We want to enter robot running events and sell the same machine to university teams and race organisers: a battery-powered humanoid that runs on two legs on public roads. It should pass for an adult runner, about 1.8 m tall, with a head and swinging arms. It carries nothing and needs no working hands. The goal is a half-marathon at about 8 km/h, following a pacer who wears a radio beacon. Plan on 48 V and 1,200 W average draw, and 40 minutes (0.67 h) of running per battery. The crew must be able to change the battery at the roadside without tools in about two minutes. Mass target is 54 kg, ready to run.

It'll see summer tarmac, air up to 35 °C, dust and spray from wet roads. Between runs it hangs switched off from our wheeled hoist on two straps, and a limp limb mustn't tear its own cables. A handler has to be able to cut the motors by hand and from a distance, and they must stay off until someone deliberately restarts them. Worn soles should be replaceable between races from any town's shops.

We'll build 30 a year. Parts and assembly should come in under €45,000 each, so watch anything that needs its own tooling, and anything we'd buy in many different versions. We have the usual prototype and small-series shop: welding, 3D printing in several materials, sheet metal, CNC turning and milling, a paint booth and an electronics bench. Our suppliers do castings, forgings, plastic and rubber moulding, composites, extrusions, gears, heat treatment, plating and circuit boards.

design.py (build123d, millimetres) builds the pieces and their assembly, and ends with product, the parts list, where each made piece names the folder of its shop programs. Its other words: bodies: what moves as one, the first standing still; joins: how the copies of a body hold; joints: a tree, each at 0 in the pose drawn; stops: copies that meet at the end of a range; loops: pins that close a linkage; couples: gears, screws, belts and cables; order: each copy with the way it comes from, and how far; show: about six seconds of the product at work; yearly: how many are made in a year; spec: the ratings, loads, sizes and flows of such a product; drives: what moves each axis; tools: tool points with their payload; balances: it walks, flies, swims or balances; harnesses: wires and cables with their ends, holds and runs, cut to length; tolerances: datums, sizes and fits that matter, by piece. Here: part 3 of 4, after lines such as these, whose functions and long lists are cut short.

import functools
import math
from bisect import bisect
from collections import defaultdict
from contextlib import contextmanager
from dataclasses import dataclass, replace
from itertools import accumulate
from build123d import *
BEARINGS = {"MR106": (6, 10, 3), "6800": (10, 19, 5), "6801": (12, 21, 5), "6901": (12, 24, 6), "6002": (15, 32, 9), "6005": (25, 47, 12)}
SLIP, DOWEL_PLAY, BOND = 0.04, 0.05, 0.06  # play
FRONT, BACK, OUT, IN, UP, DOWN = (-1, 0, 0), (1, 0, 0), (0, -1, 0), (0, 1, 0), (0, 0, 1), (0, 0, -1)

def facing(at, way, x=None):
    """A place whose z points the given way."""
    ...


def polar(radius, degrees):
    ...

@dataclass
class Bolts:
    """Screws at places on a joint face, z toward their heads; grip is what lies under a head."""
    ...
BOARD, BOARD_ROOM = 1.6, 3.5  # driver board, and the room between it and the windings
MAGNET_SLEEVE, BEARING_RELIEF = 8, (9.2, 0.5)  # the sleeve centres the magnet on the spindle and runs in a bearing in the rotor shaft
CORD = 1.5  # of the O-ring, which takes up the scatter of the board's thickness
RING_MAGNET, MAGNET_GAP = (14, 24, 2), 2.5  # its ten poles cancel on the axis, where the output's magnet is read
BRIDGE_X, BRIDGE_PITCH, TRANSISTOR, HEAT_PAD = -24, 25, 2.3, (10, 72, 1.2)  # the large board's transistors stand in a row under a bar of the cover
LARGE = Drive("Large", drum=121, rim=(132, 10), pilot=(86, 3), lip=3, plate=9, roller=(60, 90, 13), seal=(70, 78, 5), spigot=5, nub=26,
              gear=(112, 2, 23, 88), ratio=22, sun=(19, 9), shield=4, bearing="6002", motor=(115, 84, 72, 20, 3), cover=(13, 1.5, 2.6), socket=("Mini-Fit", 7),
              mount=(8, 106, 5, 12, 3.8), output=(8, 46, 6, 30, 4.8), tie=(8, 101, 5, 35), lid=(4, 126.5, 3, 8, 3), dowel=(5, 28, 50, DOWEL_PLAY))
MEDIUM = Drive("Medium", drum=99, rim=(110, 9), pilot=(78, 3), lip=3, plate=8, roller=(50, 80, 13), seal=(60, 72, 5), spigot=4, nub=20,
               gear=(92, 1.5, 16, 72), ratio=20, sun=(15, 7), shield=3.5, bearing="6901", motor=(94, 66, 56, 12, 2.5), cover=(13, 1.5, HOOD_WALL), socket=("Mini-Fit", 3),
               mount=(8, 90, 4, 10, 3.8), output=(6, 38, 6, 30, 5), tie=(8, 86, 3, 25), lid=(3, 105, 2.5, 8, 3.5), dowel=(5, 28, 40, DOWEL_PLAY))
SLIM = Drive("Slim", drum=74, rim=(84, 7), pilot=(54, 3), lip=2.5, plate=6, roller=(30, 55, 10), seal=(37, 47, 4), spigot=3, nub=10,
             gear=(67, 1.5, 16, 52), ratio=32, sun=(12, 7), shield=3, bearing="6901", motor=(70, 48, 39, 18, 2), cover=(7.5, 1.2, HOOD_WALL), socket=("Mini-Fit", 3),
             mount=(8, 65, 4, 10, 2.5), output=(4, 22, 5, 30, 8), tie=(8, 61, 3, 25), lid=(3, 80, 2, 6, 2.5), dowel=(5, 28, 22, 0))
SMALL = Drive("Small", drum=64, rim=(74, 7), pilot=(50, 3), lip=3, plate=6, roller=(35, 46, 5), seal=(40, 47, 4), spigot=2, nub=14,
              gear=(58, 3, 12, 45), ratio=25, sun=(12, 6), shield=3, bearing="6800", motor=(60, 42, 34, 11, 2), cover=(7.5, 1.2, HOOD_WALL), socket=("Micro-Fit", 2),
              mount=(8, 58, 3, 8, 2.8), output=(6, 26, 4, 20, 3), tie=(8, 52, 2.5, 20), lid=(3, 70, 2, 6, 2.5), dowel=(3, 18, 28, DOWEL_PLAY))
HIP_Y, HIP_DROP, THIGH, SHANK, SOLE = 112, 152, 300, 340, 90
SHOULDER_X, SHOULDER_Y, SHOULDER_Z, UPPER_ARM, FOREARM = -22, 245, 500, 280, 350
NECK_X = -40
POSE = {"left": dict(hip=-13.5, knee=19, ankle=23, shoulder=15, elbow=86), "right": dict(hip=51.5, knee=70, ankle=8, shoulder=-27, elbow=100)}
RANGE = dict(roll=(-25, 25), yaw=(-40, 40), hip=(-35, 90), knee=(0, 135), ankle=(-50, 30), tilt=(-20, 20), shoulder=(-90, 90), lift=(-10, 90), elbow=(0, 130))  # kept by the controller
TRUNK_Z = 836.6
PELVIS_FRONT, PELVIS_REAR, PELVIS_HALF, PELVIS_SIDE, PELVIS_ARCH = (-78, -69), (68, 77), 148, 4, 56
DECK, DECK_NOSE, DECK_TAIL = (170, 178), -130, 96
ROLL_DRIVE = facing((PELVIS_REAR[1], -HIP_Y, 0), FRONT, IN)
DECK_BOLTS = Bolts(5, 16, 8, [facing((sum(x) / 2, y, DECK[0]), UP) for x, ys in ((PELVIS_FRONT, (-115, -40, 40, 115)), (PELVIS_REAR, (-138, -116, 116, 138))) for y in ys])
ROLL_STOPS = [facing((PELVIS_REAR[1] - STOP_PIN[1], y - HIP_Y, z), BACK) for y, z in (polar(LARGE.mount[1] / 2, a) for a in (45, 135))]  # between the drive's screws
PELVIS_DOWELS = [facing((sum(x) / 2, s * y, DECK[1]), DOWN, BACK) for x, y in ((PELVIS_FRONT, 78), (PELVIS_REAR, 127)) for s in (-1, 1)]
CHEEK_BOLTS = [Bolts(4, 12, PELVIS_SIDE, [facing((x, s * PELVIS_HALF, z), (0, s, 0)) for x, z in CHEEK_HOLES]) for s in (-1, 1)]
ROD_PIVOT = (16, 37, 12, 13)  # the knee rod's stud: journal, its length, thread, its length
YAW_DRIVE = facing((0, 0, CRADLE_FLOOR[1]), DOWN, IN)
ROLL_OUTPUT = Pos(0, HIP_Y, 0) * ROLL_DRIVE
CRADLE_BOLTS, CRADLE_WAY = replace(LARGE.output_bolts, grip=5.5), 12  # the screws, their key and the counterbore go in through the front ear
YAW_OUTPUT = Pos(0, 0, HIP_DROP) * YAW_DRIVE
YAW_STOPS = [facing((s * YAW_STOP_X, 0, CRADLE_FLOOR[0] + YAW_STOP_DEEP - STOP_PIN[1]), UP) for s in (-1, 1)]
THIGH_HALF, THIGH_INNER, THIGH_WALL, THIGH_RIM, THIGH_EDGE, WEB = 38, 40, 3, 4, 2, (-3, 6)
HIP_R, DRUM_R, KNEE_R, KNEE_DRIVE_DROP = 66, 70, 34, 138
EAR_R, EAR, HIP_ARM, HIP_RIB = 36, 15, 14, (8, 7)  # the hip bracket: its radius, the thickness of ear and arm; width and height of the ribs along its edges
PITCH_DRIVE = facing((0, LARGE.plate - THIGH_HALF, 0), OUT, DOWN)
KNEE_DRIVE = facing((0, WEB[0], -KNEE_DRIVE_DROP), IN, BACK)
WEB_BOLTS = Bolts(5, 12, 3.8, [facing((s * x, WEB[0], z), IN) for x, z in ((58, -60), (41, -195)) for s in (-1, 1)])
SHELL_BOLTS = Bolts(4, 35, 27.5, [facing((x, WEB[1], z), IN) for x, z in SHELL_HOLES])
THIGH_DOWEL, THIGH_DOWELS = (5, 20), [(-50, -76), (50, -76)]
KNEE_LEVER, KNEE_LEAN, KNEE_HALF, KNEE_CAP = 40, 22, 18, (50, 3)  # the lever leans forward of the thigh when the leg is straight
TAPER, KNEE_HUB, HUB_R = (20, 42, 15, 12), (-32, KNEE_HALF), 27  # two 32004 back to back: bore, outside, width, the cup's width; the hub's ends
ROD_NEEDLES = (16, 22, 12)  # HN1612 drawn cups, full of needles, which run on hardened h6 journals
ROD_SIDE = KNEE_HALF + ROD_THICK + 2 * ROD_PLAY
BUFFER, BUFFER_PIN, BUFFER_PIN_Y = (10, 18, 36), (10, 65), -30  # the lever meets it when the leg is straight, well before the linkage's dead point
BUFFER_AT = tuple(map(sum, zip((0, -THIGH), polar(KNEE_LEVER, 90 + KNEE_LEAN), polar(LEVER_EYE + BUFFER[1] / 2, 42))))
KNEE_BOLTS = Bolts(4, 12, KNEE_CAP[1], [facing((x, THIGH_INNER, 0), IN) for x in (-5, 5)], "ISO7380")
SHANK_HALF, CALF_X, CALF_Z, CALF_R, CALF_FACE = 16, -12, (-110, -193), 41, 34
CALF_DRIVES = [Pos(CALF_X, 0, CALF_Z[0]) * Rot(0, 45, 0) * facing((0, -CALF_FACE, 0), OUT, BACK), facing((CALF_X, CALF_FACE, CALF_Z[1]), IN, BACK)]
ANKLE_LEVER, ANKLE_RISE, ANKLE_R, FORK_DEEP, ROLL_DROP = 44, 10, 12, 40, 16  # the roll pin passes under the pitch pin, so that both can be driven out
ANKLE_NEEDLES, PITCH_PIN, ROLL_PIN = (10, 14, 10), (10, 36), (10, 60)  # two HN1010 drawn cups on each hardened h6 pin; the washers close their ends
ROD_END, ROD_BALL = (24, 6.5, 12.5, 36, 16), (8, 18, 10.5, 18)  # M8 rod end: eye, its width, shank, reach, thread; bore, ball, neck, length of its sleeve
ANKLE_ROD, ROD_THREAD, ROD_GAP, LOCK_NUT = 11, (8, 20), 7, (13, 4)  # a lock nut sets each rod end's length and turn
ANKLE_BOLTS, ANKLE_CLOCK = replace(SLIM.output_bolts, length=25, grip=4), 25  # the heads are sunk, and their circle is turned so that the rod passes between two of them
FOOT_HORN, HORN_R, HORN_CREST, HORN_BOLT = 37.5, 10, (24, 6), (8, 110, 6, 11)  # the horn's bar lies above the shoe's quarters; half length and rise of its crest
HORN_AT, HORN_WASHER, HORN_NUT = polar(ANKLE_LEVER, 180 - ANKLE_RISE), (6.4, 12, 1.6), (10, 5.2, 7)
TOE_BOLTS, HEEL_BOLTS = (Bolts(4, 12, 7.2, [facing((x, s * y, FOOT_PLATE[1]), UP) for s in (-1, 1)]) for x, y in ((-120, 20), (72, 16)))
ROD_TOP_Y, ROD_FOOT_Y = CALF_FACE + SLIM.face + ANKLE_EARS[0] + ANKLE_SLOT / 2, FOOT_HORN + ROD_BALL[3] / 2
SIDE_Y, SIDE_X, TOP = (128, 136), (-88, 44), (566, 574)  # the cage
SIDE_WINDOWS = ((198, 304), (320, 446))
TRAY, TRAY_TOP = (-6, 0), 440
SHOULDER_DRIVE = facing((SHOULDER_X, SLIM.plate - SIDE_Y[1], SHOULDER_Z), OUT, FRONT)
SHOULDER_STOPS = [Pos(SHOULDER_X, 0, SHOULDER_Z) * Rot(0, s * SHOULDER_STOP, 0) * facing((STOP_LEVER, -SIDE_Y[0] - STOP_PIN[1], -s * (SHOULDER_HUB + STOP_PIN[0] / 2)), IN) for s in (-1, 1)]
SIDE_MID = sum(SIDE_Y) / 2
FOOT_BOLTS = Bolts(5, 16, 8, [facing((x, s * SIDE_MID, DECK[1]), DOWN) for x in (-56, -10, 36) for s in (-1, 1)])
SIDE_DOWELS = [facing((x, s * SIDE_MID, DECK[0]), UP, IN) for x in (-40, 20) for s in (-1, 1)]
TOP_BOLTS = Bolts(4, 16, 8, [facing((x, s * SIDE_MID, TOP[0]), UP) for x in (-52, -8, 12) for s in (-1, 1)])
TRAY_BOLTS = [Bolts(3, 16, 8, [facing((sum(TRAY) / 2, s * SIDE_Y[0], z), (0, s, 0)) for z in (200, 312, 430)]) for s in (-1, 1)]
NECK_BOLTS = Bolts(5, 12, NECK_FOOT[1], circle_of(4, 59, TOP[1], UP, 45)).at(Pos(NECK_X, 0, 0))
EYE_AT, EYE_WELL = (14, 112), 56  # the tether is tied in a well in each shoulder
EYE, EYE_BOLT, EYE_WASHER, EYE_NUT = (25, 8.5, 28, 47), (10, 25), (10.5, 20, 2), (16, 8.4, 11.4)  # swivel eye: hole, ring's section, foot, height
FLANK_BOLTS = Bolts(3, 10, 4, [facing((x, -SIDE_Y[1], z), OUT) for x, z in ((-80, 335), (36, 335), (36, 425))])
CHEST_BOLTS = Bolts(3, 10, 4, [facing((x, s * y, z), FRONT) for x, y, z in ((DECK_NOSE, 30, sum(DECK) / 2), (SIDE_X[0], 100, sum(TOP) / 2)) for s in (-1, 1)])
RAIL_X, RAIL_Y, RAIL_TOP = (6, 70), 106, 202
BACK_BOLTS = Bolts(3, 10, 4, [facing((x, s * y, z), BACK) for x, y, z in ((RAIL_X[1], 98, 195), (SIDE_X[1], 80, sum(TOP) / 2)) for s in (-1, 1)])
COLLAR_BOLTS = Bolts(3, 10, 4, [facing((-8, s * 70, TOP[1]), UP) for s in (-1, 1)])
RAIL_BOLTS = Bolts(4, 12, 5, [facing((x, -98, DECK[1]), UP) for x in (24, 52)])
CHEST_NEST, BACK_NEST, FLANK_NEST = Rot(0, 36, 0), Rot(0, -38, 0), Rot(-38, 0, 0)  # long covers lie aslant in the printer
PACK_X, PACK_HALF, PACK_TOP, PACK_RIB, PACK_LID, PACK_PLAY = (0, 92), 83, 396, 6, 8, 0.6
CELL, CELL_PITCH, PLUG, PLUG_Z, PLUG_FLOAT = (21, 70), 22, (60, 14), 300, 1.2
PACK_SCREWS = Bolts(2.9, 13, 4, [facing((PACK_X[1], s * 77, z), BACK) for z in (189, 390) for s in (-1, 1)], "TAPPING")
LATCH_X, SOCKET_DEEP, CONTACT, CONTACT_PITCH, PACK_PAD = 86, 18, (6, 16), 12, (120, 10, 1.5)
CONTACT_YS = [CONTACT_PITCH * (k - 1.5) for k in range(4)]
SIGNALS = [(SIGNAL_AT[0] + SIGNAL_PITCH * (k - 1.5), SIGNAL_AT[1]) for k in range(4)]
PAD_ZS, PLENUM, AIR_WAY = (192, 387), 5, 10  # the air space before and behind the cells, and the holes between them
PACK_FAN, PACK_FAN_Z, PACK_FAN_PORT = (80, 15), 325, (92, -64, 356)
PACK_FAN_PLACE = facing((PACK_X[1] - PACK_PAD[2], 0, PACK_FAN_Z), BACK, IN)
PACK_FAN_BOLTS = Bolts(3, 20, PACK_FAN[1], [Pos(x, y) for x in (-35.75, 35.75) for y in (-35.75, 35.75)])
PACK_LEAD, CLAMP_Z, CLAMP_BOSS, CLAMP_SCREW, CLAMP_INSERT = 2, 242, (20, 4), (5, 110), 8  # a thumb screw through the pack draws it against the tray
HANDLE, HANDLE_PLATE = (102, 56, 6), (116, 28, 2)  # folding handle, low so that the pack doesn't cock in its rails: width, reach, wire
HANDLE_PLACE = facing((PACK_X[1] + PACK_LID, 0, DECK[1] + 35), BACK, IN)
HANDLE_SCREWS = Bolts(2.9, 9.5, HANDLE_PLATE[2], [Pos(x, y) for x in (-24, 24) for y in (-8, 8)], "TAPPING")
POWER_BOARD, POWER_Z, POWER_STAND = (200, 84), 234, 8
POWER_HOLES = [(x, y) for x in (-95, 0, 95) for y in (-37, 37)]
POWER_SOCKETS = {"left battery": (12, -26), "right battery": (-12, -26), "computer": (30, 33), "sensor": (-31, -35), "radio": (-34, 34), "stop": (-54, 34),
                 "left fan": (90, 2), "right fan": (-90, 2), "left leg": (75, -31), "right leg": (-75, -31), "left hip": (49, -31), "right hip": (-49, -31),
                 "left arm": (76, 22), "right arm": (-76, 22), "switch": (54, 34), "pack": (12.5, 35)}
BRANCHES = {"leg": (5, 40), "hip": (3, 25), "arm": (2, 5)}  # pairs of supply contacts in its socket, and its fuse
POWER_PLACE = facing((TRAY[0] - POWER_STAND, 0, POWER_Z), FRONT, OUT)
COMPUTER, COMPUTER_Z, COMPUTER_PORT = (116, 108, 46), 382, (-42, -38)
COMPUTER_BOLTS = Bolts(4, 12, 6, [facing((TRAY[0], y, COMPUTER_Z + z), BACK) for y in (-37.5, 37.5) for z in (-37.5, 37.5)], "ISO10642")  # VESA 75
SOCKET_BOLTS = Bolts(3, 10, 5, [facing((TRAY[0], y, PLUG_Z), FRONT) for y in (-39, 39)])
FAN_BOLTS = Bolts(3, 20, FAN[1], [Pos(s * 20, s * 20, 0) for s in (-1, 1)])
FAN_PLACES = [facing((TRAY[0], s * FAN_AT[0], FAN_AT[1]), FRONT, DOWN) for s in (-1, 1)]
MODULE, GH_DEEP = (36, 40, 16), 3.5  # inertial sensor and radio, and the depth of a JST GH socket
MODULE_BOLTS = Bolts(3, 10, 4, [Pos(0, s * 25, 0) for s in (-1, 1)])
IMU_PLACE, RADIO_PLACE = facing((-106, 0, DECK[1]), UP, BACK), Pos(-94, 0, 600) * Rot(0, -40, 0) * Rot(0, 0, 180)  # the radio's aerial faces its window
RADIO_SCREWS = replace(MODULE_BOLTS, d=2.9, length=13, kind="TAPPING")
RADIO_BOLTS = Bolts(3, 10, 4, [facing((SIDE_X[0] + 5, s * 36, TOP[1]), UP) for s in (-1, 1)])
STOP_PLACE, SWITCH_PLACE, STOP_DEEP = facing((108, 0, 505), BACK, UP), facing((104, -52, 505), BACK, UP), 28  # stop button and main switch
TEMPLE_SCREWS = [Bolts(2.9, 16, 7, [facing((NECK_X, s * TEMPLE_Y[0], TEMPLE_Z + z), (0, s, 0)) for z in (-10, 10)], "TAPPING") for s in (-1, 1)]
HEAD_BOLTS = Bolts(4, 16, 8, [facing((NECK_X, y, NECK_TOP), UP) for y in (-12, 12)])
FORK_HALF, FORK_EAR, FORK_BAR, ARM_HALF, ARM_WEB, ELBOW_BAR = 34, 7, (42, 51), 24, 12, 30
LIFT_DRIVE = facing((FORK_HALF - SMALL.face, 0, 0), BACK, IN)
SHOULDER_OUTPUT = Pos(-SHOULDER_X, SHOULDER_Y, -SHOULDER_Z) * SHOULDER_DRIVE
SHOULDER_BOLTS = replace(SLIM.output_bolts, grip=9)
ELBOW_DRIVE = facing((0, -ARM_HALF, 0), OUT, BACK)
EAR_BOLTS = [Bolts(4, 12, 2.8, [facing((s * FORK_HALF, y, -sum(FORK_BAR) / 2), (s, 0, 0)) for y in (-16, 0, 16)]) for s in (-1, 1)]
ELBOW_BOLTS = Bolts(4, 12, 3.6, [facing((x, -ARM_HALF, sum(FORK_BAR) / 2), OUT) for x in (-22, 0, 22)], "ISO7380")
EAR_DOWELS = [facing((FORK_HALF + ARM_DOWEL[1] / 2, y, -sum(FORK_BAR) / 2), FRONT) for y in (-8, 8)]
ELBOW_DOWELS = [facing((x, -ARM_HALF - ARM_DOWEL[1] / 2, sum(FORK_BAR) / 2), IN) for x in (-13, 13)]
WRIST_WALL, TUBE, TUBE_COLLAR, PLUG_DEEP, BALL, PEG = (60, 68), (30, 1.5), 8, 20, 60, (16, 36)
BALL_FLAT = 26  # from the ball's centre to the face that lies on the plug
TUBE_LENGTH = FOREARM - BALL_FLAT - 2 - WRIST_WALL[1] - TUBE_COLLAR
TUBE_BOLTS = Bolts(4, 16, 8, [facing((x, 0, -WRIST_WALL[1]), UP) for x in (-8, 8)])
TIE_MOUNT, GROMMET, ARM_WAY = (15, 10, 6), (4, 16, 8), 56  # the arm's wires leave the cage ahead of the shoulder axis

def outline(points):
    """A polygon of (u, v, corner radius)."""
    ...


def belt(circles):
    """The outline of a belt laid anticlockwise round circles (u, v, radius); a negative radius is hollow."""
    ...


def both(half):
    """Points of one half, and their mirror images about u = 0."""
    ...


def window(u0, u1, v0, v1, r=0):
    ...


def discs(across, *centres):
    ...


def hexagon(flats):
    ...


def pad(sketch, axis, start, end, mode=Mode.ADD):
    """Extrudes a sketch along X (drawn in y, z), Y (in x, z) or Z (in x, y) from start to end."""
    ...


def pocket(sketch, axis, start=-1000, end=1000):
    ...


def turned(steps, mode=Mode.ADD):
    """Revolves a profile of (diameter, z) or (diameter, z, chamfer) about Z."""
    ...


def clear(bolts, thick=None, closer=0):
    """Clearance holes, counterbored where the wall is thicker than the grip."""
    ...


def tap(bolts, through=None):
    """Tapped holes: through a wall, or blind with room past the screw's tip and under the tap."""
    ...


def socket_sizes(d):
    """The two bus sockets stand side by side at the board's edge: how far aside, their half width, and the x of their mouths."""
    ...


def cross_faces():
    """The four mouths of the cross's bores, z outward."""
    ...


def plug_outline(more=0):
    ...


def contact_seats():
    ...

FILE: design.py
def make_lock_nut():
    with BuildPart() as part:
        pad(hexagon(LOCK_NUT[0]) - discs(ROD_THREAD[0]), "Z", 0, LOCK_NUT[1])
    return part.part

def make_nyloc_nut(d, flats, thread_long, high):
    with BuildPart() as part:
        pad(hexagon(flats), "Z", 0, thread_long)
        turned([(0, thread_long), (flats - 0.6, thread_long), (flats - 2, high), (0, high)])
        pocket(discs(d), "Z")
    return part.part


def make_rod_end_ball():
    """A ball with a long necked sleeve, for a wide tilt."""
    bore, ball, neck, long = ROD_BALL
    with BuildPart() as part:
        Sphere(ball / 2)
        Cylinder(neck / 2, long)
        pocket(discs(bore + SLIP / 2), "Z")
    return part.part


def make_rod_end_housing():
    """Its shank points along z, its eye along x."""
    eye, wide, shank, reach, deep = ROD_END
    with BuildPart() as part:
        turned([(0, 6), (wide - 0.5, 6), (wide - 0.5, eye / 2 - 1), (shank, 19), (shank, reach), (ROD_THREAD[0], reach), (ROD_THREAD[0], reach - deep), (0, reach - deep)])
        pad(belt([(0, 0, eye / 2), (0, 14, 5)]), "X", -wide / 2, wide / 2)
        Sphere(ROD_BALL[1] / 2 + 0.05, mode=Mode.SUBTRACT, rotation=(0, 90, 0))
    return part.part


def make_lifting_eye():
    """The ring turns on its bolt into the line of the pull."""
    (hole, section, foot, high), (d, long) = EYE, EYE_BOLT
    with BuildPart() as part:
        turned([(0, -long), (d, -long, 1), (d, 0), (foot, 0), (foot - 3, 12), (0, 12)])
        with Locations((0, 0, high - section - hole / 2)):
            Torus((hole + section) / 2, section / 2, rotation=(90, 0, 0))
    return part.part


def make_latch():
    with BuildPart() as part:
        turned([(0, 13), (5, 13, 1), (5, 8), (8, 8), (8, 0), (12, 0), (12, -6), (6, -6), (6, -10), (16, -13), (16, -20, 2), (0, -20)])
    return part.part


def make_thumb_screw():
    """Its knurl is not drawn"""
    d, long = CLAMP_SCREW
    with BuildPart() as part:
        turned([(0, -long), (d, -long, 0.8), (d, 0), (14, 0), (14, 3), (24, 3, 0.5), (24, 10, 0.5), (0, 10)])
    return part.part


def make_handle_plate():
    (long, wide, thick), wire = HANDLE_PLATE, HANDLE[2]
    with BuildPart() as part:
        pad(window(-long / 2, long / 2, -wide / 2, wide / 2, 3), "Z", 0, thick)
        for s in (-1, 1):
            pad(outline(both([(5, 0, 0), (5, thick + wire + 2, 4)])), "X", s * 32, s * (HANDLE[0] / 2 - wire))
        pocket(discs(wire + 0.1, (0, thick + wire / 2 + 0.1)), "X")
        clear(HANDLE_SCREWS)
    return part.part


def make_handle_bail():
    wide, reach, wire = HANDLE
    half = [(34, 0), (wide / 2, 0), (wide / 2, -reach)]
    with BuildPart() as part:
        with BuildLine() as path:
            FilletPolyline(*half, *[(-x, y) for x, y in half[::-1]], radius=wire - 0.5)
        with BuildSketch(Plane(path.line @ 0, z_dir=path.line % 0)):
            Circle(wire / 2)
        sweep()
    return part.part


def make_standoff():
    with BuildPart() as part:
        pad(hexagon(5.5), "Z", -POWER_STAND, 0)
        pad(discs(3), "Z", -POWER_STAND - 5, -POWER_STAND)
        pocket(discs(3), "Z", -6, 0)
    return part.part


def make_computer():
    wide, high, deep = COMPUTER
    with BuildPart() as part:
        pad(window(-wide / 2, wide / 2, COMPUTER_Z - high / 2, COMPUTER_Z + high / 2, 8), "X", TRAY[0] - deep, TRAY[0])
        for y in (y for y in range(-48, 49, 8) if abs(y) != 24):
            pocket(window(y - 2, y + 2, COMPUTER_Z - 20, COMPUTER_Z + high), "X", TRAY[0] - deep, TRAY[0] - deep + 8)
        tap(COMPUTER_BOLTS, 8)
        pocket(Pos(*COMPUTER_PORT) * window(-3.7, 3.7, -8.2, 8.2), "Z", 0, COMPUTER_Z - high / 2 + 6.5)  # Micro-Fit 2x5 socket
    return part.part


def make_battery_socket():
    with BuildPart() as part:
        pad(window(-PLUG[0] / 2 - 14, PLUG[0] / 2 + 14, PLUG_Z - 10, PLUG_Z + 10, 3), "X", TRAY[0] - SOCKET_BOLTS.grip, TRAY[0])
        pad(window(-PLUG[0] / 2 - 3, PLUG[0] / 2 + 3, PLUG_Z - 10, PLUG_Z + 10, 3), "X", TRAY[0] - SOCKET_DEEP, TRAY[0])
        pocket(plug_outline(PLUG_FLOAT), "X", TRAY[0] - 8.5, TRAY[0])
        pocket(contact_seats(), "X")
        clear(SOCKET_BOLTS)
    return part.part


def make_fan(size, deep, bolts):
    with BuildPart() as part:
        pad(window(-size / 2, size / 2, -size / 2, size / 2, 4) - discs(size - 3) + discs(0.44 * size), "Z", 0, deep)
        with PolarLocations(0.345 * size, 7):
            with Locations((0, 0, deep / 2)):
                Box(0.28 * size, 11, 1, rotation=(50, 0, 0))
        clear(bolts)
    return part.part


def gh_socket(pins):
    """The mouth of a JST GH socket, its row along y."""
    half = 0.625 * pins + 0.9
    return window(-2.3, 2.3, -half, half)


def make_module(pins):
    long, wide, high = MODULE
    with BuildPart() as part:
        pad(window(-long / 2, long / 2, -wide / 2, wide / 2, 3), "Z", 0, high)
        pad(window(-8, 8, -30, 30, 4), "Z", 0, MODULE_BOLTS.grip)
        clear(MODULE_BOLTS)
        pocket(Pos(0, high / 2) * Rot(0, 0, 90) * gh_socket(pins), "X", long / 2 - GH_DEEP, long)
    return part.part


def make_stop_button():
    with BuildPart() as part:
        turned([(0, -STOP_DEEP), (15, -STOP_DEEP), (15, -12), (16, -12), (16, 0), (22, 0), (22, 4), (14, 4), (14, 9), (30, 9), (30, 17, 3), (0, 17)])
    return part.part


def make_main_switch():
    with BuildPart() as part:
        turned([(0, -STOP_DEEP), (15, -STOP_DEEP), (15, -12), (16, -12), (16, 0), (22, 0), (22, 6, 1), (0, 6)])
        pad(window(-10, 10, -2.5, 2.5, 2), "Z", 6, 17)
        pocket(gh_socket(4), "Z", -STOP_DEEP, GH_DEEP - STOP_DEEP)
    return part.part


def make_panel_nut():
    with BuildPart() as part:
        pad(hexagon(20) - discs(16), "Z", -7, -3)
    return part.part


def make_grommet():
    """Slit, to be laid round the wires after their plug has passed the wall."""
    bore, outside, long = GROMMET
    with BuildPart() as part:
        turned([(bore, -2, 0.8), (outside + 3, -2, 0.8), (outside + 3, 0), (outside + 0.6, 0), (outside + 0.6, long + 0.5, 1), (bore, long + 0.5, 1.5)])
    return part.part


def make_tie_mount():
    """A saddle; the cable lies along x and the tie passes under the bridge."""
    long, wide, high = TIE_MOUNT
    with BuildPart() as part:
        pad(window(-long / 2, long / 2, -wide / 2, wide / 2, 2), "Z", 0, high)
        pocket(window(-3, 3, high - 4, high - 1.5), "Y")
    return part.part


# ================================================================ putting it together
places, bodies = defaultdict(list), defaultdict(list, trunk=[])
joins, joints, stops, loops, couples, drives, tools, order = [], [], [], [], [], [], [], []
benches = [order]
SCREW_NAMES = {"ISO4762": "Cap screw M", "ISO7380": "Button screw M", "ISO10642": "Countersunk screw M", "ISO4026": "Set screw M", "TAPPING": "Tapping screw "}
screws = {}


@dataclass
class Link:
    """A body and a frame on it, given as for the left side; on the right side all is mirrored."""
    body: str
    frame: Location
    right: bool = False

    def at(self, place, body=None):
        return Link(body or self.body, self.frame * place, self.right)

    def point(self, *at):
        x, y, z = (self.frame * Pos(*at)).position
        return [round(x, 3), round(-y if self.right else y, 3), round(z, 3)]

    def way(self, way):
        x, y, z = (self.frame * Pos(*way)).position - self.frame.position
        return [round(x, 6), round(-y if self.right else y, 6), round(z, 6)]

    def copy(self, piece, turned_round=False):
        """Places a copy. One that is alike fore and aft serves on the right side turned round."""
        x, y, z = self.frame.position
        place = facing((x, -y, z), self.way(UP), self.way(FRONT if turned_round else BACK)) if self.right else self.frame
        places[piece].append(place)
        bodies[self.body].append(name := f"{piece}-{len(places[piece])}")
        return name

    def step(self, copies, way=None, travel=60):
        benches[-1].append({"put": copies, **({"from": self.way(way), "travel": travel} if way else {})})

    def put(self, piece, way=None, travel=60, turned_round=False):
        self.step([name := self.copy(piece, turned_round)], way, travel)
        return name

    def handed(self, piece):
        return f"{'Right' if self.right else 'Left'} {piece}"

    def fasten(self, bolts, travel=0):
        name = f"{SCREW_NAMES[bolts.kind]}{bolts.d}x{bolts.length}" + " with thread lock" * (bolts.kind != "TAPPING")
        screws[name] = (bolts.kind, bolts.d, bolts.length)
        self.at(bolts.places[0]).step([self.at(p * Pos(0, 0, bolts.grip)).copy(name) for p in bolts.places], UP, travel or bolts.length + 2)

    def dowel(self, piece, at, into):
        """Presses dowels in along the z of their places."""
        self.at(at[0]).step(pins := [self.at(p).copy(piece) for p in at], DOWN, 25)
        joins.extend([pin, into, "press"] for pin in pins)


@contextmanager
def bench(name):
    """What is put inside is built aside, as a group."""
    benches.append(steps := [])
    yield ["@" + name]
    benches.pop()
    order.insert(sum("group" in step for step in order), {"group": name, "steps": steps})


def hinge(name, on, moves, way, limits=None, drawn=0, **more):
    joints.append({"name": name, "type": "hinge", "on": on.body, "moves": moves.body, "at": moves.point(0, 0, 0),
                   "axis": [-v if moves.right else v for v in moves.way(way)], **({"range": [v - drawn for v in limits]} if limits else {}), **more})


def fit_bearing(size, seat, shaft, way):
    """Both rings: the outer one on the seat's body, the inner one on the shaft's."""
    rings = [seat.copy(f"Bearing {size} outer ring"), seat.at(Pos(), shaft).copy(f"Bearing {size} inner ring")]
    seat.step(rings, way, 40)
    return rings


def build_drive(d, name, case, out, cover=None, spare=0):
    """Builds one drive aside. case and out are the drive's frame on the two bodies that it joins; spare is the side of a socket that gets no plug."""
    rotor, n, long = case.at(Pos(), name + " rotor"), d.name, -d.z_back + 20
    with bench(name + " rotor") as rotor_group:
        shaft, magnets = rotor.put(f"{n} rotor shaft"), rotor.put(f"{n} rotor", UP)
        target = rotor.at(Pos(0, 0, d.z_magnet)).put("Rotor encoder magnet", DOWN, 10)
        steady = fit_bearing("MR106", rotor.at(Pos(0, 0, d.z_magnet + MAGNET_SLEEVE - BEARINGS["MR106"][2])), out.body, DOWN)
    with bench(name + " spindle") as spindle_group:
        spindle = out.at(Pos(0, 0, d.z_magnet + RING_MAGNET[2])).put(f"{n} encoder spindle")
        sleeve, tip = (out.at(Pos(0, 0, d.z_magnet)).put(piece, DOWN, 15) for piece in ("Magnet sleeve", "Output encoder magnet"))
    with bench(name + " shield") as shield_group:
        shield = case.put(f"{n} shield")
        pairs = [fit_bearing(d.bearing, case.at(Pos(0, 0, d.z_hub + k * BEARINGS[d.bearing][2])), rotor.body, UP) for k in (0, 1)]
        case.step(rotor_group, DOWN)
    if d is LARGE:
        with bench(name + " cover") as lid_group:
            lid = case.put(cover or f"{n} cover")
            joins.append([case.at(Pos(0, 0, d.z_rear - TRANSISTOR)).put("Heat pad", UP, 15), lid, "glue"])
    else:
        lid_group = [lid := case.copy(cover or f"{n} cover")]
    with bench(name + " output") as output_group:  # dowels and inner ring are pressed while the flange lies on the anvil, so that the rollers carry none of it
        flange = out.put(f"{n} output flange")
        out.step(dowels := [out.at(p).copy(f"{n} output dowel") for p in d.dowels], UP, 30)
        outer, inner = (link.at(Pos(0, 0, d.z_gear)).copy(f"{n} output bearing {ring} ring") for link, ring in ((case, "outer"), (out, "inner")))
        case.step([outer, inner], DOWN, 30)
    with bench(name + " drive") as group:
        housing = case.put(f"{n} housing")
        case.step(output_group, DOWN, long)  # a sleeve presses on the outer ring
        seal = case.at(Pos(0, 0, d.z_seal)).put(f"{n} lip seal", UP, 25)
        case.step(gears := [case.copy(f"{n} ring gear"), out.copy(f"{n} planet carrier"), rotor.copy(f"{n} sun gear")], DOWN, long)
        case.step(shield_group, DOWN, long)
        case.fasten(d.tie_bolts)
        stator = case.put(f"{n} stator", DOWN)
        for bolts in d.stator_bolts:
            case.fasten(bolts)
        out.step(spindle_group, DOWN, long)
        case.at(Pos(0, 0, d.z_board + 0.4 * CORD)).put(f"{n} O-ring", DOWN, 15)  # keeps dust from motor and gears
        board = case.at(Pos(0, 0, d.z_board) * Rot(180, 0, 0)).put(f"{n} driver board", UP, 20)
        hood = case.at(Pos(0, 0, d.z_rear) * Rot(180, 0, 0)).put(f"{n} socket hood", UP, 20)
        if spare:
            aside, _, mouth = socket_sizes(d)
            joins.append([case.at(Pos(mouth, spare * aside, d.z_rear) * Rot(180, 0, 0)).put(f"{d.socket[0]} blank", UP, 20), hood, "glue"])
        case.step(lid_group, DOWN, 20)
        case.fasten(d.lid_bolts)
    joins.extend([[a, b, "glue"] for a, b in ((magnets, shaft), (target, shaft), (gears[2], shaft), (gears[0], housing), (spindle, flange), (sleeve, spindle), (tip, sleeve), (hood, board), (hood, lid))])
    joins.extend([[a, b, "press"] for a, b in ((outer, housing), (flange, inner), (seal, housing), (steady[0], shaft), *((pin, flange) for pin in dowels))])
    joins.extend([pin, gears[1], "glue"] for pin in dowels if not d.dowel[3])  # retaining compound fills their play in the carrier
    joins.extend([[ring, seat, "press"] for pair in pairs for ring, seat in zip(pair, (shield, shaft))] + [[stator, board, "solder"]])
    units[name] = dict(size=d, case=case, board=board, cover=lid, motor=[stator, magnets], gears=gears[:0:-1], rotor=rotor, dowels=dowels)
    return group


units = {}


def fit_drive(d, name, case, out, cover=None, travel=60, spare=0):
    case.step(build_drive(d, name, case, out, cover, spare), DOWN, travel)
    case.fasten(d.mount_bolts)


def power(name, way, joint, rated, peak, speed, geared_to=None, **more):
    """The rotor follows the hinge that the output flange turns on; way is +1 if that hinge points along the output."""
    unit = units[name]
    hinge(name + " rotor", unit["case"], unit["rotor"], (0, 0, way))
    couples.append({"follows": name + " rotor", "drive": geared_to or joint, "ratio": unit["size"].ratio, "between": unit["gears"], "unit": True})
    drives.append({"joint": joint, "by": unit["motor"], "rated": rated, "peak": peak, "speed": speed, "brake": False, **more})


def limb_frames(side):
    pose, n = POSE[side], side + " "
    f = {"trunk": Link("trunk", Pos(0, 0, TRUNK_Z), side == "right")}
    for name, parent, place in (("cradle", "trunk", Pos(0, -HIP_Y, 0)), ("hip", "cradle", Pos(0, 0, -HIP_DROP)), ("thigh", "hip", Rot(0, pose["hip"], 0)),
                                ("shank", "thigh", Pos(0, 0, -THIGH) * Rot(0, -pose["knee"], 0)), ("cross", "shank", Pos(0, 0, -SHANK) * Rot(0, pose["ankle"], 0)),
                                ("foot", "cross", Pos()), ("shoulder", "trunk", Pos(SHOULDER_X, -SHOULDER_Y, SHOULDER_Z) * Rot(0, pose["shoulder"], 0)),
                                ("arm", "shoulder", Pos()), ("forearm", "arm", Pos(0, 0, -UPPER_ARM) * Rot(0, pose["elbow"], 0))):
        f[name] = f[parent].at(place, n + name)
    return f


def build_lower_leg(side, f):
    shank, cross, foot, pose = f["shank"], f["cross"], f["foot"], POSE[side]
    hinge(f"{side} ankle pitch", shank, cross, IN, RANGE["ankle"], pose["ankle"])
    hinge(f"{side} ankle roll", cross, foot.at(Pos(0, 0, -ROLL_DROP)), FRONT, RANGE["tilt"])
    with bench(f"{side} cross") as cross_group:
        block = cross.put("Ankle cross")
        for place in cross_faces():
            joins.append([cross.at(place * Pos(0, 0, -ANKLE_NEEDLES[2])).put("Ankle needle bearing", UP, 20), block, "press"])
            joins.append([cross.at(place).put("Ankle thrust washer", UP, 20), block, "glue"])
    with bench(f"{side} foot") as foot_group:
        plate = foot.put("Foot")
        foot.step(cross_group, UP)
        joins.append([foot.at(facing((-ROLL_PIN[1] / 2, 0, -ROLL_DROP), BACK)).put("Ankle roll pin", UP, 70), plate, "press"])
        for piece, bolts in (("Toe filler", TOE_BOLTS), ("Heel filler", HEEL_BOLTS)):
            foot.put(piece, UP)
            foot.fasten(bolts)
    with bench(f"{side} lower leg") as group:
        beam = shank.put(shank.handed("shank"))
        for s, end in zip((-1, 1), KNEE_HUB):
            seat = shank.at(facing((0, end, 0), (0, -s, 0)))
            joins.append([fit_bearing("32004", seat, f["thigh"].body, DOWN)[0], beam, "press"])
            if s < 0:
                seat.at(Pos(0, 0, TAPER[2]), f["thigh"].body).put("Knee spacer", UP)
        shank.step(foot_group, DOWN)
        joins.append([shank.at(facing((0, -PITCH_PIN[1] / 2, -SHANK), IN)).put("Ankle pitch pin", UP, 40), beam, "press"])
        rods = []
        for level, place, z, s, length in zip(("upper", "lower"), CALF_DRIVES, CALF_Z, (-1, 1), ("Long", "Short")):
            name = f"{side} {level} ankle"
            crank = shank.at(Pos(CALF_X, 0, z) * Rot(0, pose["ankle"] + ANKLE_RISE, 0) * facing((0, s * CALF_FACE, 0), (0, s, 0), FRONT), name + " crank")
            flange = crank.at(Rot(0, 0, s * ANKLE_CLOCK))
            fit_drive(SLIM, name, shank.at(place), flange, travel=80, spare=level == "lower")
            clevis = crank.put(f"{'Right' if (s > 0) != shank.right else 'Left'} ankle crank", UP)
            joins.extend([pin, clevis, "press"] for pin in units[name]["dowels"])
            flange.fasten(ANKLE_BOLTS)
            balls = [crank.at(Pos(ANKLE_LEVER, 0, ROD_TOP_Y - CALF_FACE)), foot.at(facing((HORN_AT[0], s * ROD_FOOT_Y, HORN_AT[1]), (0, s, 0)))]
            top, low = (ball.frame.position for ball in balls)
            along = (low - top).normalized()
            ends = [Link(name + " rod", facing(at, way, Vector(IN) - along * along.Y), shank.right) for at, way in ((top, along), (low, -along))]
            with bench(name + " rod") as rod_group:
                ends[0].at(Pos(0, 0, ROD_END[3] + ROD_GAP)).put(f"{length} ankle rod")
                for end, ball in zip(ends, balls):
                    end.at(Pos(0, 0, ROD_END[3])).put("Lock nut", DOWN, 25)
                    end.step([end.copy("Rod end housing"), ball.copy("Rod end ball")], DOWN, 25)
            rods.append((crank, clevis, rod_group))
            hinge(name + " crank", shank, crank, UP)
            joints.append({"name": name + " rod", "type": "ball", "on": crank.body, "moves": name + " rod", "at": ends[0].point(0, 0, 0), "axis": ends[0].way(BACK),
                           "range": {"tilt": [-30, 30], "lean": [-30, 30], "turn": [-100, 100]}})
            loops.append({"between": [name + " rod", foot.body], "type": "ball", "at": ends[1].point(0, 0, 0), "axis": ends[1].way(BACK)})
        for crank, clevis, rod_group in rods:
            benches[-1].append({"put": rod_group, "path": [shank.way((0, 0, -22)), crank.way((0, 0, 60))]})
            joins.append([crank.at(Pos(ANKLE_LEVER, 0, SLIM.face + 0.1)).put("Ankle crank pin", UP, 35), clevis, "press"])
        # One shoulder bolt through the horn clamps the sleeves of both lower rod ends
        horn, half = foot.at(facing((HORN_AT[0], 0, HORN_AT[1]), IN)), FOOT_HORN + ROD_BALL[3]
        horn.at(facing((0, 0, HORN_BOLT[1] - half), DOWN)).put("Horn bolt", UP, 110)
        horn.at(Pos(0, 0, half)).put("Horn washer", UP, 15)
        horn.at(Pos(0, 0, half + HORN_WASHER[2])).put("Horn nut", UP, 15)
    # Both motors work both axes, together for pitch and opposed for roll; each is listed under one of them
    power(f"{side} upper ankle", 1, f"{side} ankle pitch", 85, 170, 515, f"{side} upper ankle crank", **{"with": f"{side} ankle roll"})
    power(f"{side} lower ankle", 1, f"{side} ankle roll", 58, 100, 460, f"{side} lower ankle crank", **{"with": f"{side} ankle pitch"})
    return group, beam


def build_leg(side, f):
    thigh, shank, pose = f["thigh"], f["shank"], POSE[side]
    hinge(f"{side} hip pitch", f["hip"], thigh, IN, RANGE["hip"], pose["hip"])
    hinge(f"{side} knee", thigh, shank, OUT, RANGE["knee"], pose["knee"])
    lower_leg, beam = build_lower_leg(side, f)
    x, z = polar(KNEE_LEVER, 90 + KNEE_LEAN + pose["knee"])
    crank = thigh.at(facing(KNEE_DRIVE.position, IN, (x, 0, z)), f"{side} knee crank")
    rod = thigh.at(Pos(x, (KNEE_HALF + ROD_SIDE) / 2, z - KNEE_DRIVE_DROP), f"{side} knee rod")
    eyes, stop = (0, KNEE_DRIVE_DROP - THIGH), thigh.at(facing((BUFFER_AT[0], 0, BUFFER_AT[1]), IN))
    with bench(f"{side} knee rod") as rod_group:
        bar = rod.put("Knee rod")
        joins.extend([rod.at(facing((0, -ROD_NEEDLES[2] / 2, z), IN)).put("Knee needle bearing", UP, 20), bar, "press"] for z in eyes)
    with bench(f"{side} leg") as group:
        frame = thigh.put(thigh.handed("thigh frame"))
        web = thigh.put("Thigh web", IN, turned_round=True)
        joins.extend([thigh.at(facing((x, (sum(WEB) - THIGH_DOWEL[1]) / 2, z), IN)).put("Thigh dowel", UP, 25), web, "press"] for x, z in THIGH_DOWELS)
        thigh.fasten(WEB_BOLTS)
        fit_drive(LARGE, f"{side} hip pitch", thigh.at(PITCH_DRIVE), f["hip"].at(PITCH_DRIVE))
        fit_drive(LARGE, f"{side} knee", thigh.at(KNEE_DRIVE), crank, "Knee drive cover")
        clevis = crank.put(crank.handed("knee crank"), UP)
        crank.fasten(LARGE.output_bolts)
        pin, buffer = (stop.at(Pos(0, 0, y)).put(piece, UP) for piece, y in (("Knee buffer pin", BUFFER_PIN_Y), ("Knee buffer", -BUFFER[2] / 2)))
        thigh.step(lower_leg, IN, 120)
        crank.step(rod_group, BACK, 40)
        crank_pin = crank.at(Pos(KNEE_LEVER, 0, LARGE.face + 0.5)).put("Knee crank pin", UP, 30)
        joins.extend([[pin, frame, "glue"], [buffer, pin, "glue"], [crank_pin, clevis, "press"]])
        stud = thigh.at(facing((x, ROD_SIDE - ROD_PIVOT[1], z - THIGH), IN), shank.body).put("Knee rod stud", UP, 50)
        joins.append([stud, beam, "glue"])  # screwed home with retaining compound
        thigh.put(thigh.handed("thigh shell"), IN)
        thigh.fasten(SHELL_BOLTS)
        axle = thigh.at(facing((0, THIGH_INNER, -THIGH), IN, BACK))
        axle.put("Knee pin", DOWN, 90)
        axle.put("Knee cap", UP)
        thigh.at(Pos(0, 0, -THIGH)).fasten(KNEE_BOLTS)
    hinge(f"{side} knee crank", thigh, crank, DOWN)
    hinge(f"{side} knee rod", crank, rod, IN)
    loops.append({"between": [rod.body, shank.body], "at": rod.point(0, 0, eyes[1]), "axis": [0, 1, 0]})
    stops.append({"joint": f"{side} knee", "at": RANGE["knee"][0] - pose["knee"], "between": [beam, buffer]})
    power(f"{side} hip pitch", -1, f"{side} hip pitch", 100, 300, 920)
    # The controller limits the rod to 12 kN: peak torque from 17 to 119 degrees, falling to 180 N m at the ends of the range; listed as one figure
    power(f"{side} knee", -1, f"{side} knee", 100, 300, 920, f"{side} knee crank")
    return group


def build_hip(side, f):
    trunk, cradle, hip = f["trunk"], f["cradle"], f["hip"]
    hinge(f"{side} hip roll", trunk, cradle, FRONT, RANGE["roll"])
    hinge(f"{side} hip yaw", cradle, hip, DOWN, RANGE["yaw"])
    fit_drive(LARGE, f"{side} hip roll", trunk.at(ROLL_DRIVE), cradle.at(ROLL_OUTPUT))
    with bench(f"{side} cradle") as cradle_group:
        cradle.dowel("Stop pin", YAW_STOPS, cradle.put("Hip cradle"))
    cradle.step(cradle_group, FRONT)
    cradle.at(ROLL_OUTPUT).fasten(CRADLE_BOLTS, 165)
    fit_drive(MEDIUM, f"{side} hip yaw", cradle.at(YAW_DRIVE), hip.at(YAW_OUTPUT), travel=120, spare=1)
    hip.put("Hip bracket", DOWN, turned_round=True)
    hip.at(YAW_OUTPUT).fasten(MEDIUM.output_bolts)
    power(f"{side} hip roll", 1, f"{side} hip roll", 100, 180, 690)
    power(f"{side} hip yaw", 1, f"{side} hip yaw", 33, 95, 690)


def build_arm(side, f):
    shoulder, arm, forearm, pose = f["shoulder"], f["arm"], f["forearm"], POSE[side]
    hinge(f"{side} shoulder pitch", f["trunk"], shoulder, IN, RANGE["shoulder"], pose["shoulder"])
    hinge(f"{side} shoulder roll", shoulder, arm, FRONT, RANGE["lift"])
    hinge(f"{side} elbow", arm, forearm, IN, RANGE["elbow"], pose["elbow"])
    elbow = arm.at(Pos(0, 0, -UPPER_ARM))
    with bench(f"{side} forearm") as forearm_group:
        forearm.put("Forearm bracket", turned_round=True)
        root = forearm.at(Pos(0, 0, -WRIST_WALL[1])).put("Root plug", DOWN)
        forearm.fasten(TUBE_BOLTS)
        tube = forearm.at(Pos(0, 0, -WRIST_WALL[1] - TUBE_COLLAR - TUBE_LENGTH)).put(forearm.handed("forearm tube"), DOWN)
        plug = forearm.at(Pos(0, 0, BALL_FLAT - FOREARM)).put("Ball plug", DOWN)
        ball = forearm.at(Pos(0, 0, -FOREARM)).put("Hand ball", DOWN)
    with bench(f"{side} bearing ear") as ear_group:
        ear = arm.put("Bearing ear")
        outer, inner = fit_bearing("6801", arm.at(facing((-FORK_HALF - FORK_EAR, 0, 0), BACK)), shoulder.body, DOWN)
    with bench(f"{side} drive ear") as drive_ear:
        arm.dowel("Arm dowel", EAR_DOWELS, arm.put("Drive ear"))
    with bench(f"{side} elbow plate") as elbow_plate:
        elbow.dowel("Arm dowel", ELBOW_DOWELS, elbow.put("Elbow plate", turned_round=True))
    shoulder.step([bracket := shoulder.at(Rot(180 * shoulder.right, 0, 0)).copy("Shoulder bracket")], OUT)
    joins.extend([pin, bracket, "press"] for pin in units[f"{side} shoulder pitch"]["dowels"])
    shoulder.at(SHOULDER_OUTPUT).fasten(SHOULDER_BOLTS)
    fit_drive(SMALL, f"{side} shoulder roll", shoulder.at(LIFT_DRIVE), arm.at(LIFT_DRIVE), "Trunnion cover")
    arm.step(drive_ear, BACK)
    arm.at(LIFT_DRIVE).fasten(SMALL.output_bolts)
    with bench(f"{side} upper arm") as arm_group:
        arm.put("Upper arm", turned_round=True)
        elbow.step(elbow_plate, OUT)
        elbow.fasten(ELBOW_BOLTS)
        fit_drive(SMALL, f"{side} elbow", elbow.at(ELBOW_DRIVE), forearm.at(ELBOW_DRIVE), spare=-1)
        forearm.step(forearm_group, OUT)
        forearm.at(ELBOW_DRIVE).fasten(SMALL.output_bolts)
    order.append({"put": arm_group, "path": [arm.way((-8, 0, 0)), arm.way((0, -80, 0))]})
    arm.fasten(EAR_BOLTS[1])
    arm.step(ear_group, FRONT)
    arm.fasten(EAR_BOLTS[0])
    joins.extend([[root, tube, "glue"], [plug, tube, "glue"], [ball, plug, "glue"], [outer, ear, "press"], [inner, units[f"{side} shoulder roll"]["cover"], "glue"]])
    power(f"{side} shoulder pitch", -1, f"{side} shoulder pitch", 33, 50, 460)
    power(f"{side} shoulder roll", -1, f"{side} shoulder roll", 15, 35, 460)
    power(f"{side} elbow", -1, f"{side} elbow", 15, 35, 460)
    tools.append({"on": ball, "at": forearm.point(0, 0, -FOREARM), "payload_kg": 0})


def build_cage():
    """The torso's frame with its electronics and both shoulder pitch drives."""
    with bench("tray") as tray_group:
        tray = trunk.put("Tray")
        fan_holds.extend(saddle(f["trunk"], tray, (TRAY[0], -120, 330), FRONT, DOWN) for f in LIMBS.values())
        trunk.at(facing((TRAY[0], 0, CLAMP_Z), BACK)).put("Thread insert", UP, 15)
        trunk.put("Computer", FRONT)
        trunk.fasten(COMPUTER_BOLTS)
        contacts = [trunk.at(facing((TRAY[0] - SOCKET_DEEP, y, PLUG_Z), BACK)).copy("Battery contact") for y in CONTACT_YS]
        contacts += [trunk.at(facing((TRAY[0] - SOCKET_DEEP, *at), BACK)).copy("Signal contact") for at in SIGNALS]
        trunk.step([trunk.copy("Battery socket"), *contacts], FRONT)
        trunk.fasten(SOCKET_BOLTS)
        for place in FAN_PLACES:
            trunk.at(place).put("Fan", UP)
            trunk.at(place).fasten(FAN_BOLTS)
        board = trunk.at(POWER_PLACE)
        board.step([board.at(Pos(*at)).copy("Standoff") for at in POWER_HOLES], UP, 20)
        board.put("Power board", UP)
        board.fasten(Bolts(3, 6, BOARD, [Pos(*at) for at in POWER_HOLES]))
    with bench("torso top") as top_group:
        trunk.put("Torso top")
        trunk.at(Pos(NECK_X, 0, 0)).put("Neck", UP)
        trunk.fasten(NECK_BOLTS)
        trunk.put("Radio bracket", UP)
        trunk.fasten(RADIO_BOLTS)
        trunk.at(RADIO_PLACE).put("Radio", UP)
        trunk.at(RADIO_PLACE).fasten(RADIO_SCREWS)
        for f in LIMBS.values():
            f["trunk"].at(Pos(EYE_AT[0], -EYE_AT[1], TOP[1])).put("Lifting eye", UP)
            under = f["trunk"].at(facing((EYE_AT[0], -EYE_AT[1], TOP[0]), DOWN))
            under.put("Eye washer", UP, 20)
            under.at(Pos(0, 0, EYE_WASHER[2])).put("Eye nut", UP, 20)
    with bench("cage") as group:
        deck = trunk.put("Deck")
        for at, diamonds in ((PELVIS_DOWELS, 3), (SIDE_DOWELS, 2)):
            trunk.dowel("Diamond pin", at[:diamonds], deck)
            trunk.dowel("Deck dowel", at[diamonds:], deck)
        for turn in (Pos(), Pos(sum(RAIL_X), 0, 0) * Rot(0, 0, 180)):
            trunk.at(turn).put("Battery rail", UP)
            trunk.at(turn).fasten(RAIL_BOLTS)
        for side, f in LIMBS.items():
            with bench(f"{side} torso side") as side_group:
                f["trunk"].dowel("Stop pin", SHOULDER_STOPS, f["trunk"].put(f["trunk"].handed("torso side")))
                fit_drive(SLIM, f"{side} shoulder pitch", f["trunk"].at(SHOULDER_DRIVE), f["shoulder"].at(SHOULDER_OUTPUT))
            trunk.step(side_group, UP)
        trunk.fasten(FOOT_BOLTS)
    trunk.step(group, UP)
    trunk.fasten(DECK_BOLTS)
    trunk.step(tray_group, FRONT, 150)
    for bolts in TRAY_BOLTS:
        trunk.fasten(bolts)
    waist_holds.extend(saddle(f["trunk"], f["trunk"].handed("torso side-1"), (-52, -SIDE_MID, SIDE_WINDOWS[0][0]), UP, (0.5, -1, 0)) for f in LIMBS.values())
    trunk.at(IMU_PLACE).put("Inertial sensor", UP)
    trunk.at(IMU_PLACE).fasten(MODULE_BOLTS)
    trunk.step(top_group, UP)
    trunk.fasten(TOP_BOLTS)


def build_covers():
    with bench("back") as back_group:
        trunk.at(BACK_NEST.inverse()).put("Back cover")
        for piece, place in (("Stop button", STOP_PLACE), ("Main switch", SWITCH_PLACE)):
            trunk.at(place).put(piece, UP)
            trunk.at(place).put(piece + " nut", DOWN)
    trunk.step(back_group, BACK, 120)
    trunk.fasten(BACK_BOLTS)
    trunk.step([trunk.at(CHEST_NEST.inverse()).copy("Chest cover")], FRONT, 120)
    trunk.fasten(CHEST_BOLTS)
    with bench("collar") as collar_group:
        joins.append([trunk.put("Collar"), trunk.put("Radio window", UP), "glue"])
    trunk.step(collar_group, UP, 120)
    trunk.fasten(COLLAR_BOLTS)

def build_head():
    trunk.at(Pos(NECK_X, 0, 0)).put("Head base", UP)
    trunk.fasten(HEAD_BOLTS)
    with bench("head") as group:
        head = trunk.put("Head")
        joins.extend([f["trunk"].put(f["trunk"].handed("head rim"), OUT), head, "glue"] for f in LIMBS.values())
    trunk.step(group, UP, 120)
    for bolts in TEMPLE_SCREWS:
        trunk.fasten(bolts)


def build_robot():
    rear = trunk.put("Pelvis rear plate")
    for f in LIMBS.values():
        f["trunk"].dowel("Stop pin", ROLL_STOPS, rear)
    for side, f in LIMBS.items():
        build_hip(side, f)
    with bench("pelvis front") as front_group:
        plate = trunk.put("Pelvis front plate")
        for n, f in enumerate(LIMBS.values(), 1):
            outer, inner = fit_bearing("6005", f["trunk"].at(facing((PELVIS_FRONT[1], -HIP_Y, 0), FRONT)), f["cradle"].body, DOWN)
            joins.extend([[outer, plate, "press"], [inner, f"Hip cradle-{n}", "glue"]])  # the retaining compound sets after the deck has placed the plate
    trunk.step(front_group, FRONT)
    build_cage()
    for f, bolts in zip(LIMBS.values(), CHEEK_BOLTS):  # the cheeks are screwed on once the deck's dowels hold the plates in line
        f["trunk"].at(Pos(0, -PELVIS_HALF - PELVIS_SIDE / 2, 0)).put("Pelvis cheek", OUT)
        trunk.fasten(bolts)
    for side, f in LIMBS.items():
        leg = build_leg(side, f)
        order.append({"put": leg, "path": [f["hip"].way((0, 7, 0)), f["thigh"].way((0, 0, -200))]})
        f["hip"].at(PITCH_DRIVE).fasten(LARGE.output_bolts)
    for side, f in LIMBS.items():
        f["trunk"].step([f["trunk"].at(FLANK_NEST.inverse()).copy(f["trunk"].handed("flank"))], OUT, 120)
        f["trunk"].fasten(FLANK_BOLTS)
        build_arm(side, f)
    lay_harnesses()
    build_covers()
    build_head()
    with bench("battery") as battery_group:
        case, pack = trunk.put("Battery case"), trunk.put("Battery pack", BACK, 120)
        joins.append([pack, case, "glue"])  # the pack is bedded on beads of elastic silicone, which are not drawn
        joins.extend([trunk.at(facing((PACK_X[1] - PACK_PAD[2] / 2, 0, z), BACK, IN)).put("Battery pad", UP, 10), pack, "glue"] for z in PAD_ZS)
        trunk.at(PACK_FAN_PLACE).put("Pack fan", UP)
        trunk.at(PACK_FAN_PLACE).fasten(PACK_FAN_BOLTS)
        wire_pack_fan()
        trunk.put("Battery lid", BACK)
        trunk.fasten(PACK_SCREWS)
        handle = trunk.at(HANDLE_PLACE)
        bail = handle.at(Pos(0, 0, HANDLE_PLATE[2] + HANDLE[2] / 2 + 0.1), "battery handle")
        handle.step([handle.copy("Handle plate"), bail.copy("Handle bail")], UP)
        handle.fasten(HANDLE_SCREWS)
    hinge("battery handle", trunk, bail, FRONT, (0, 180), holds_by="hand")
    trunk.step(battery_group, BACK, 140)
    trunk.at(facing((PACK_X[1] + PACK_LID + CLAMP_BOSS[1], 0, CLAMP_Z), BACK)).put("Battery thumb screw", UP, 115)
    order.append({"put": [trunk.at(Pos(LATCH_X, 0, DECK[0])).copy("Battery latch")], "path": [[0, 0, -80], [150, 0, 0]]})
    for f in LIMBS.values():
        foot = f["foot"]  # toe first, then the heel is pulled up and the laces are tied; moved as a whole
        order.append({"put": [foot.copy("Running shoe")], "turn": {"at": foot.point(-72, 0, -40), "axis": [0, 1, 0], "angle": 30},
                      "from": foot.at(Rot(0, 15, 0)).way(FRONT), "travel": 300})


# ================================================================ wiring
# Supply rails
#   VBAT    battery pack, 48 V, 25 A on average in running, 60 A fuse: blind-mate socket, two leads of 6 mm2 with XT90 plugs, power board
#           The pack's own output switch is off until the main switch closes its wake loop. It runs its own fan, and reports charge and cell temperatures on CAN4
#   VMOT    VBAT through the contactor; each side has a fuse for the leg (40 A, five pairs of AWG16), the hip (25 A, three pairs) and the arm (5 A, one pair of AWG20)
#           With the stop loop closed, "start" on the main switch picks up a self-holding relay. That switches on a precharge of 4.7 ohms, and 0.24 s later the contactor;
#           when the loop opens, all three drop out, and stay out until the next start
#   V_SPUR  VMOT through 15 A on a large driver board, for the thinner wires (two pairs of AWG16) to the ankles or the hip yaw
#   VLOGIC  VBAT through 3 A: the computer and the 12 V converter
#   +12V    1 A: both fans, inertial sensor, radio, and the contactor's coil by way of stop button and radio stop in series
# A joint has its torque in stance and its speed in swing, and the legs take turns. A push-off (knee 180 N m at 6 rad/s, hip 100 at 5, ankle 150 at 3) draws 55 A
# with its losses for 0.15 s of a 0.7 s stride, which with the swing is 28 A rms. The controller holds a leg to 33 A rms and 75 A at most, and the pack to 50 A rms.
# Each motor's phase pins are soldered into its own driver board, which also reads its rotor and output magnets; there are no brakes.
# Supply and CAN run from socket to socket: leg: knee, hip pitch, upper ankle, lower ankle; hip: roll, yaw (CAN1 left, CAN2 right);
# arm: shoulder pitch, shoulder roll, elbow (CAN3)
# The plugs of the drives and the power board are filled with contact grease against spray, and the power board is coated
harnesses, fan_holds, waist_holds = [], [], []
# Wire by AWG: what is sold, and across. Insulation may be 3.1 across in a Mini-Fit, 1.85 in a Micro-Fit and 1.0 in a JST GH
WIRE = {9: ("6 mm2 silicone", 5.5), 16: ("AWG16 silicone", 2.88), 20: ("AWG20 flex", 1.75), 24: ("AWG24 silicone", 1.35), 26: ("AWG26 silicone", 1.11), 28: ("AWG28 silicone", 0.93)}
COVERS = {"braid": 0.8, "spiral": 2}  # what they add across
# Free lengths from plug to hold to plug
CUTS = {"leg": (75, 120, 275, 136, 150), "thigh": (95, 150), "knee": (80, 105, 186, 128), "calf": (120,), "hip": (110, 150, 130), "yaw": (115, 130),
        "arm": (150, 150), "shoulder": (100, 115), "elbow": (115, 135, 100, 75), "battery": (145,), "computer": (80,), "sensor": (70,), "radio": (80, 145, 85, 100),
        "stop": (150, 128, 110), "switch": (150, 120, 110), "pack": (58,), "fan": (60, 120), "pack fan": (48,)}


@dataclass
class Hold:
    copy: str
    link: Link
    tied: bool = True


def saddle(link, on, at, way, along):
    """Bonds a tie mount to a face."""
    link = link.at(facing(at, way, along))
    joins.append([mount := link.put("Tie mount", UP, 8), on, "glue"])
    return Hold(mount, link)


def lay(side, name, ends, way, wires, cover=None):
    """One harness from plug to plug. way: holds and points; wires: net, pin, pin, AWG, colour, amps; cover: one for all runs, or one each."""
    cuts, bundle = CUTS[name], 1.2 * math.hypot(*(WIRE[w[3]][1] for w in wires))
    covers = cover if isinstance(cover, tuple) else [cover] * len(cuts)
    across = [bundle + COVERS.get(c, 0) for c in covers]
    runs, holds = [["a", cuts[0]]], {}
    for item in way:
        if isinstance(item, Hold):
            k, link = len(runs), item.link
            holds[f"h{k}"] = ({"tie": item.copy, "at": link.point(0, 0, TIE_MOUNT[2] + max(across[k - 1:k + 1]) / 2), "along": link.way(BACK)} if item.tied else
                              {"by": item.copy, "at": link.point(0, 0, GROMMET[2] / 2), "along": link.way(UP)})
            runs[-1].append(f"h{k}")
            runs.append([f"h{k}", cuts[k]])
        else:
            runs[-1].append(item)
    runs[-1].append("b")
    harnesses.append({"name": f"{side} {name}".strip(), "ends": dict(zip("ab", ends)), "holds": holds, "runs": [{"via": via, "cover": c} if c else via for via, c in zip(runs, covers)],
                      "wires": [[net, f"a.{a}", f"b.{b}", f"{WIRE[size][0]} {'twisted ' * ('CAN' in net)}{colour}", amps] for net, a, b, size, colour, amps in wires]})


def outlet(name):
    return {"board": "Power board-1", "ref": f"J{list(POWER_SOCKETS).index(name) + 1}", "keyed": "a labelled sleeve"}


def bus_pins(columns):
    """The pins of a two-row socket by their use. The widest gives a column to the fused spur."""
    pairs = range(1, min(columns, BRANCHES["leg"][0] + 1))
    spur = [columns - 1, 2 * columns - 1] * (columns == LARGE.socket[1])
    return {"+48V": list(pairs), "GND": [columns + k for k in pairs], "V_SPUR": spur, "CANH": [columns], "CANL": [2 * columns]}


def bus(side, name, source, target, way, pairs, amps, cover="braid", feed="+48V"):
    """Supply and CAN to a drive's socket (drive, side of its local y), from the power board or from the drive before."""
    ends, pins = [], []
    for end in (source, target):
        unit = end and units[f"{side} {end[0]}"]
        ends.append({"board": unit["board"], "ref": "J2" if (end[1] > 0) == unit["case"].right else "J1", "keyed": "a drive's two sockets are in parallel"} if unit else outlet(f"{side} {name}"))
        pins.append(bus_pins(unit["size"].socket[1] if unit else BRANCHES[name][0] + 1))
    plus, can = (feed, "CAN{0}") if source else (f"V_{side[0]}{name}".upper(), f"CAN{3 if name == 'arm' else 1 + (side == 'right')}{{0}}>CAN{{0}}")
    (a, b), size, red = pins, 16 if pairs > 1 else 20, "black" if name in ("leg", "thigh") else "red"  # the thigh's cores are numbered
    wires = [(plus + ">+48V" * (plus != "+48V"), *ab, size, red, amps / pairs) for ab in zip(a[feed][:pairs], b["+48V"])]
    wires += [("GND", *ab, size, "black", amps / pairs) for ab in zip(a["GND"][:pairs], b["GND"])]
    wires += [(can.format(line), *a["CAN" + line], *b["CAN" + line], 24, colour, 0.05) for line, colour in zip("HL", ("white", "blue"))]
    lay(side, name, ends, way, wires, cover)


def wire_leg(side, f):
    trunk, hip, thigh, shank, n = f["trunk"], f["hip"], f["thigh"], f["shank"], 1 + f["trunk"].right
    frame, shell = (thigh.handed(f"thigh {half}-1") for half in ("frame", "shell"))
    bus(side, "leg", None, ("knee", 1), [
        trunk.point(-62, -100, 206), waist_holds[n - 1], trunk.point(-30, -172, 184),
        saddle(trunk, f"Pelvis cheek-{n}", (-18, -PELVIS_HALF - PELVIS_SIDE, 126), OUT, (0.4, 0, -1)), trunk.point(24, -184, 15),
        saddle(hip, f"Hip bracket-{n}", (0, -THIGH_HALF - 1 - EAR, 54), OUT, DOWN), hip.point(12, -70, -4),
        saddle(thigh, frame, (52, -THIGH_HALF, -54), OUT, (1, 0, -1)), thigh.point(104, -66, -104), thigh.point(104, -86, -140)], 5, 33, ("braid", "spiral", "spiral", "braid", "braid"))
    rear = thigh.at(Rot(0, -math.degrees(math.asin((DRUM_R - HIP_R) / KNEE_DRIVE_DROP)), 0))
    bus(side, "thigh", ("knee", -1), ("hip pitch", 1), [
        thigh.point(92, -68, -126), saddle(rear, frame, (HIP_R, -14, -122), BACK, IN), thigh.point(74, 44, -120), thigh.point(30, 56, -112)], 5, 33)
    bus(side, "knee", ("hip pitch", -1), ("upper ankle", 1), [
        saddle(thigh, shell, (-16, THIGH_INNER, -135), IN, DOWN), saddle(thigh, shell, (-22, THIGH_INNER, -238), IN, (0.2, 0, -1)), shank.point(0, 72, -10),
        saddle(shank, units[f"{side} upper ankle"]["cover"], (2, -CALF_FACE - SLIM.z_back, -96), IN, (0.6, 0, -1)), shank.point(44, 46, -138), shank.point(48, 34, -158)], 2, 14, feed="V_SPUR")
    bus(side, "calf", ("upper ankle", -1), ("lower ankle", -1), [shank.point(38, 22, -166), shank.point(52, -8, -178)], 2, 7)
    feed, onward = (saddle(trunk, "Pelvis rear plate-1", (sum(PELVIS_REAR) / 2, y, PELVIS_ARCH), DOWN, BACK) for y in (-6.5, -18.5))
    bus(side, "hip", None, ("hip roll", 1), [trunk.point(-58, -48, 180), saddle(trunk, "Deck-1", (-1, -36, DECK[0]), DOWN, (1, 0.3, 0)), feed, trunk.point(140, -10, 4)], 3, 21)
    bus(side, "yaw", ("hip roll", -1), ("hip yaw", -1), [trunk.point(140, -22, 22), onward, trunk.point(4, -20, 24)], 2, 9, feed="V_SPUR")


def wire_arm(side, f):
    trunk, shoulder, arm, n = f["trunk"], f["shoulder"], f["arm"], 1 + f["trunk"].right
    wall = trunk.handed("torso side-1")
    bus(side, "arm", None, ("shoulder pitch", 1), [trunk.point(-68, -92, 280), saddle(trunk, wall, (-80, -SIDE_Y[0], 380), IN, UP), trunk.point(-98, -80, 468)], 1, 4)
    seat = trunk.at(facing((SHOULDER_X - ARM_WAY, -SIDE_Y[0], SHOULDER_Z), OUT))
    joins.append([grommet := seat.put("Grommet", DOWN, 14), wall, "press"])
    bus(side, "shoulder", ("shoulder pitch", -1), ("shoulder roll", 1), [trunk.point(-98, -76, 505), Hold(grommet, seat, False), shoulder.point(-56, 70, 16)], 1, 3, "twisted")
    bus(side, "elbow", ("shoulder roll", -1), ("elbow", 1), [
        shoulder.point(-44, 56, -4), shoulder.point(-54, 20, 0), saddle(arm, f"Bearing ear-{n}", (-FORK_HALF - FORK_EAR, 4, -32), FRONT, DOWN),
        arm.point(0, 2, -90), saddle(arm, f"Upper arm-{n}", (ARM_WEB / 2, 0, -UPPER_ARM / 2), BACK, DOWN),
        saddle(arm, f"Upper arm-{n}", (ELBOW_BAR, 4, sum(FORK_BAR) / 2 - UPPER_ARM), BACK, DOWN), arm.point(56, 18, -266)], 1, 2.5, "twisted")


def terminal(link, on, by, at, out, **more):
    """Where a harness ends on a bought unit."""
    return {"on": on, "by": by, "at": link.point(*at), "out": link.way(out), "row": link.way(IN), **more}


def wire_pack_fan():
    lead = terminal(trunk, "Pack fan-1", "lead", (PACK_FAN_PORT[0] + 2, -PACK_FAN[0] / 2, PACK_FAN_Z - 5), OUT, row=trunk.way(UP))
    lay("", "pack fan", [lead, terminal(trunk, "Battery pack-1", "JST GH 2", PACK_FAN_PORT, DOWN)], [], [("PACK_12V", 1, 1, 28, "red", 0.21), ("PACK_GND", 2, 2, 28, "black", 0.21)], "twisted")
    harnesses[-1]["after"] = "Pack fan-1"
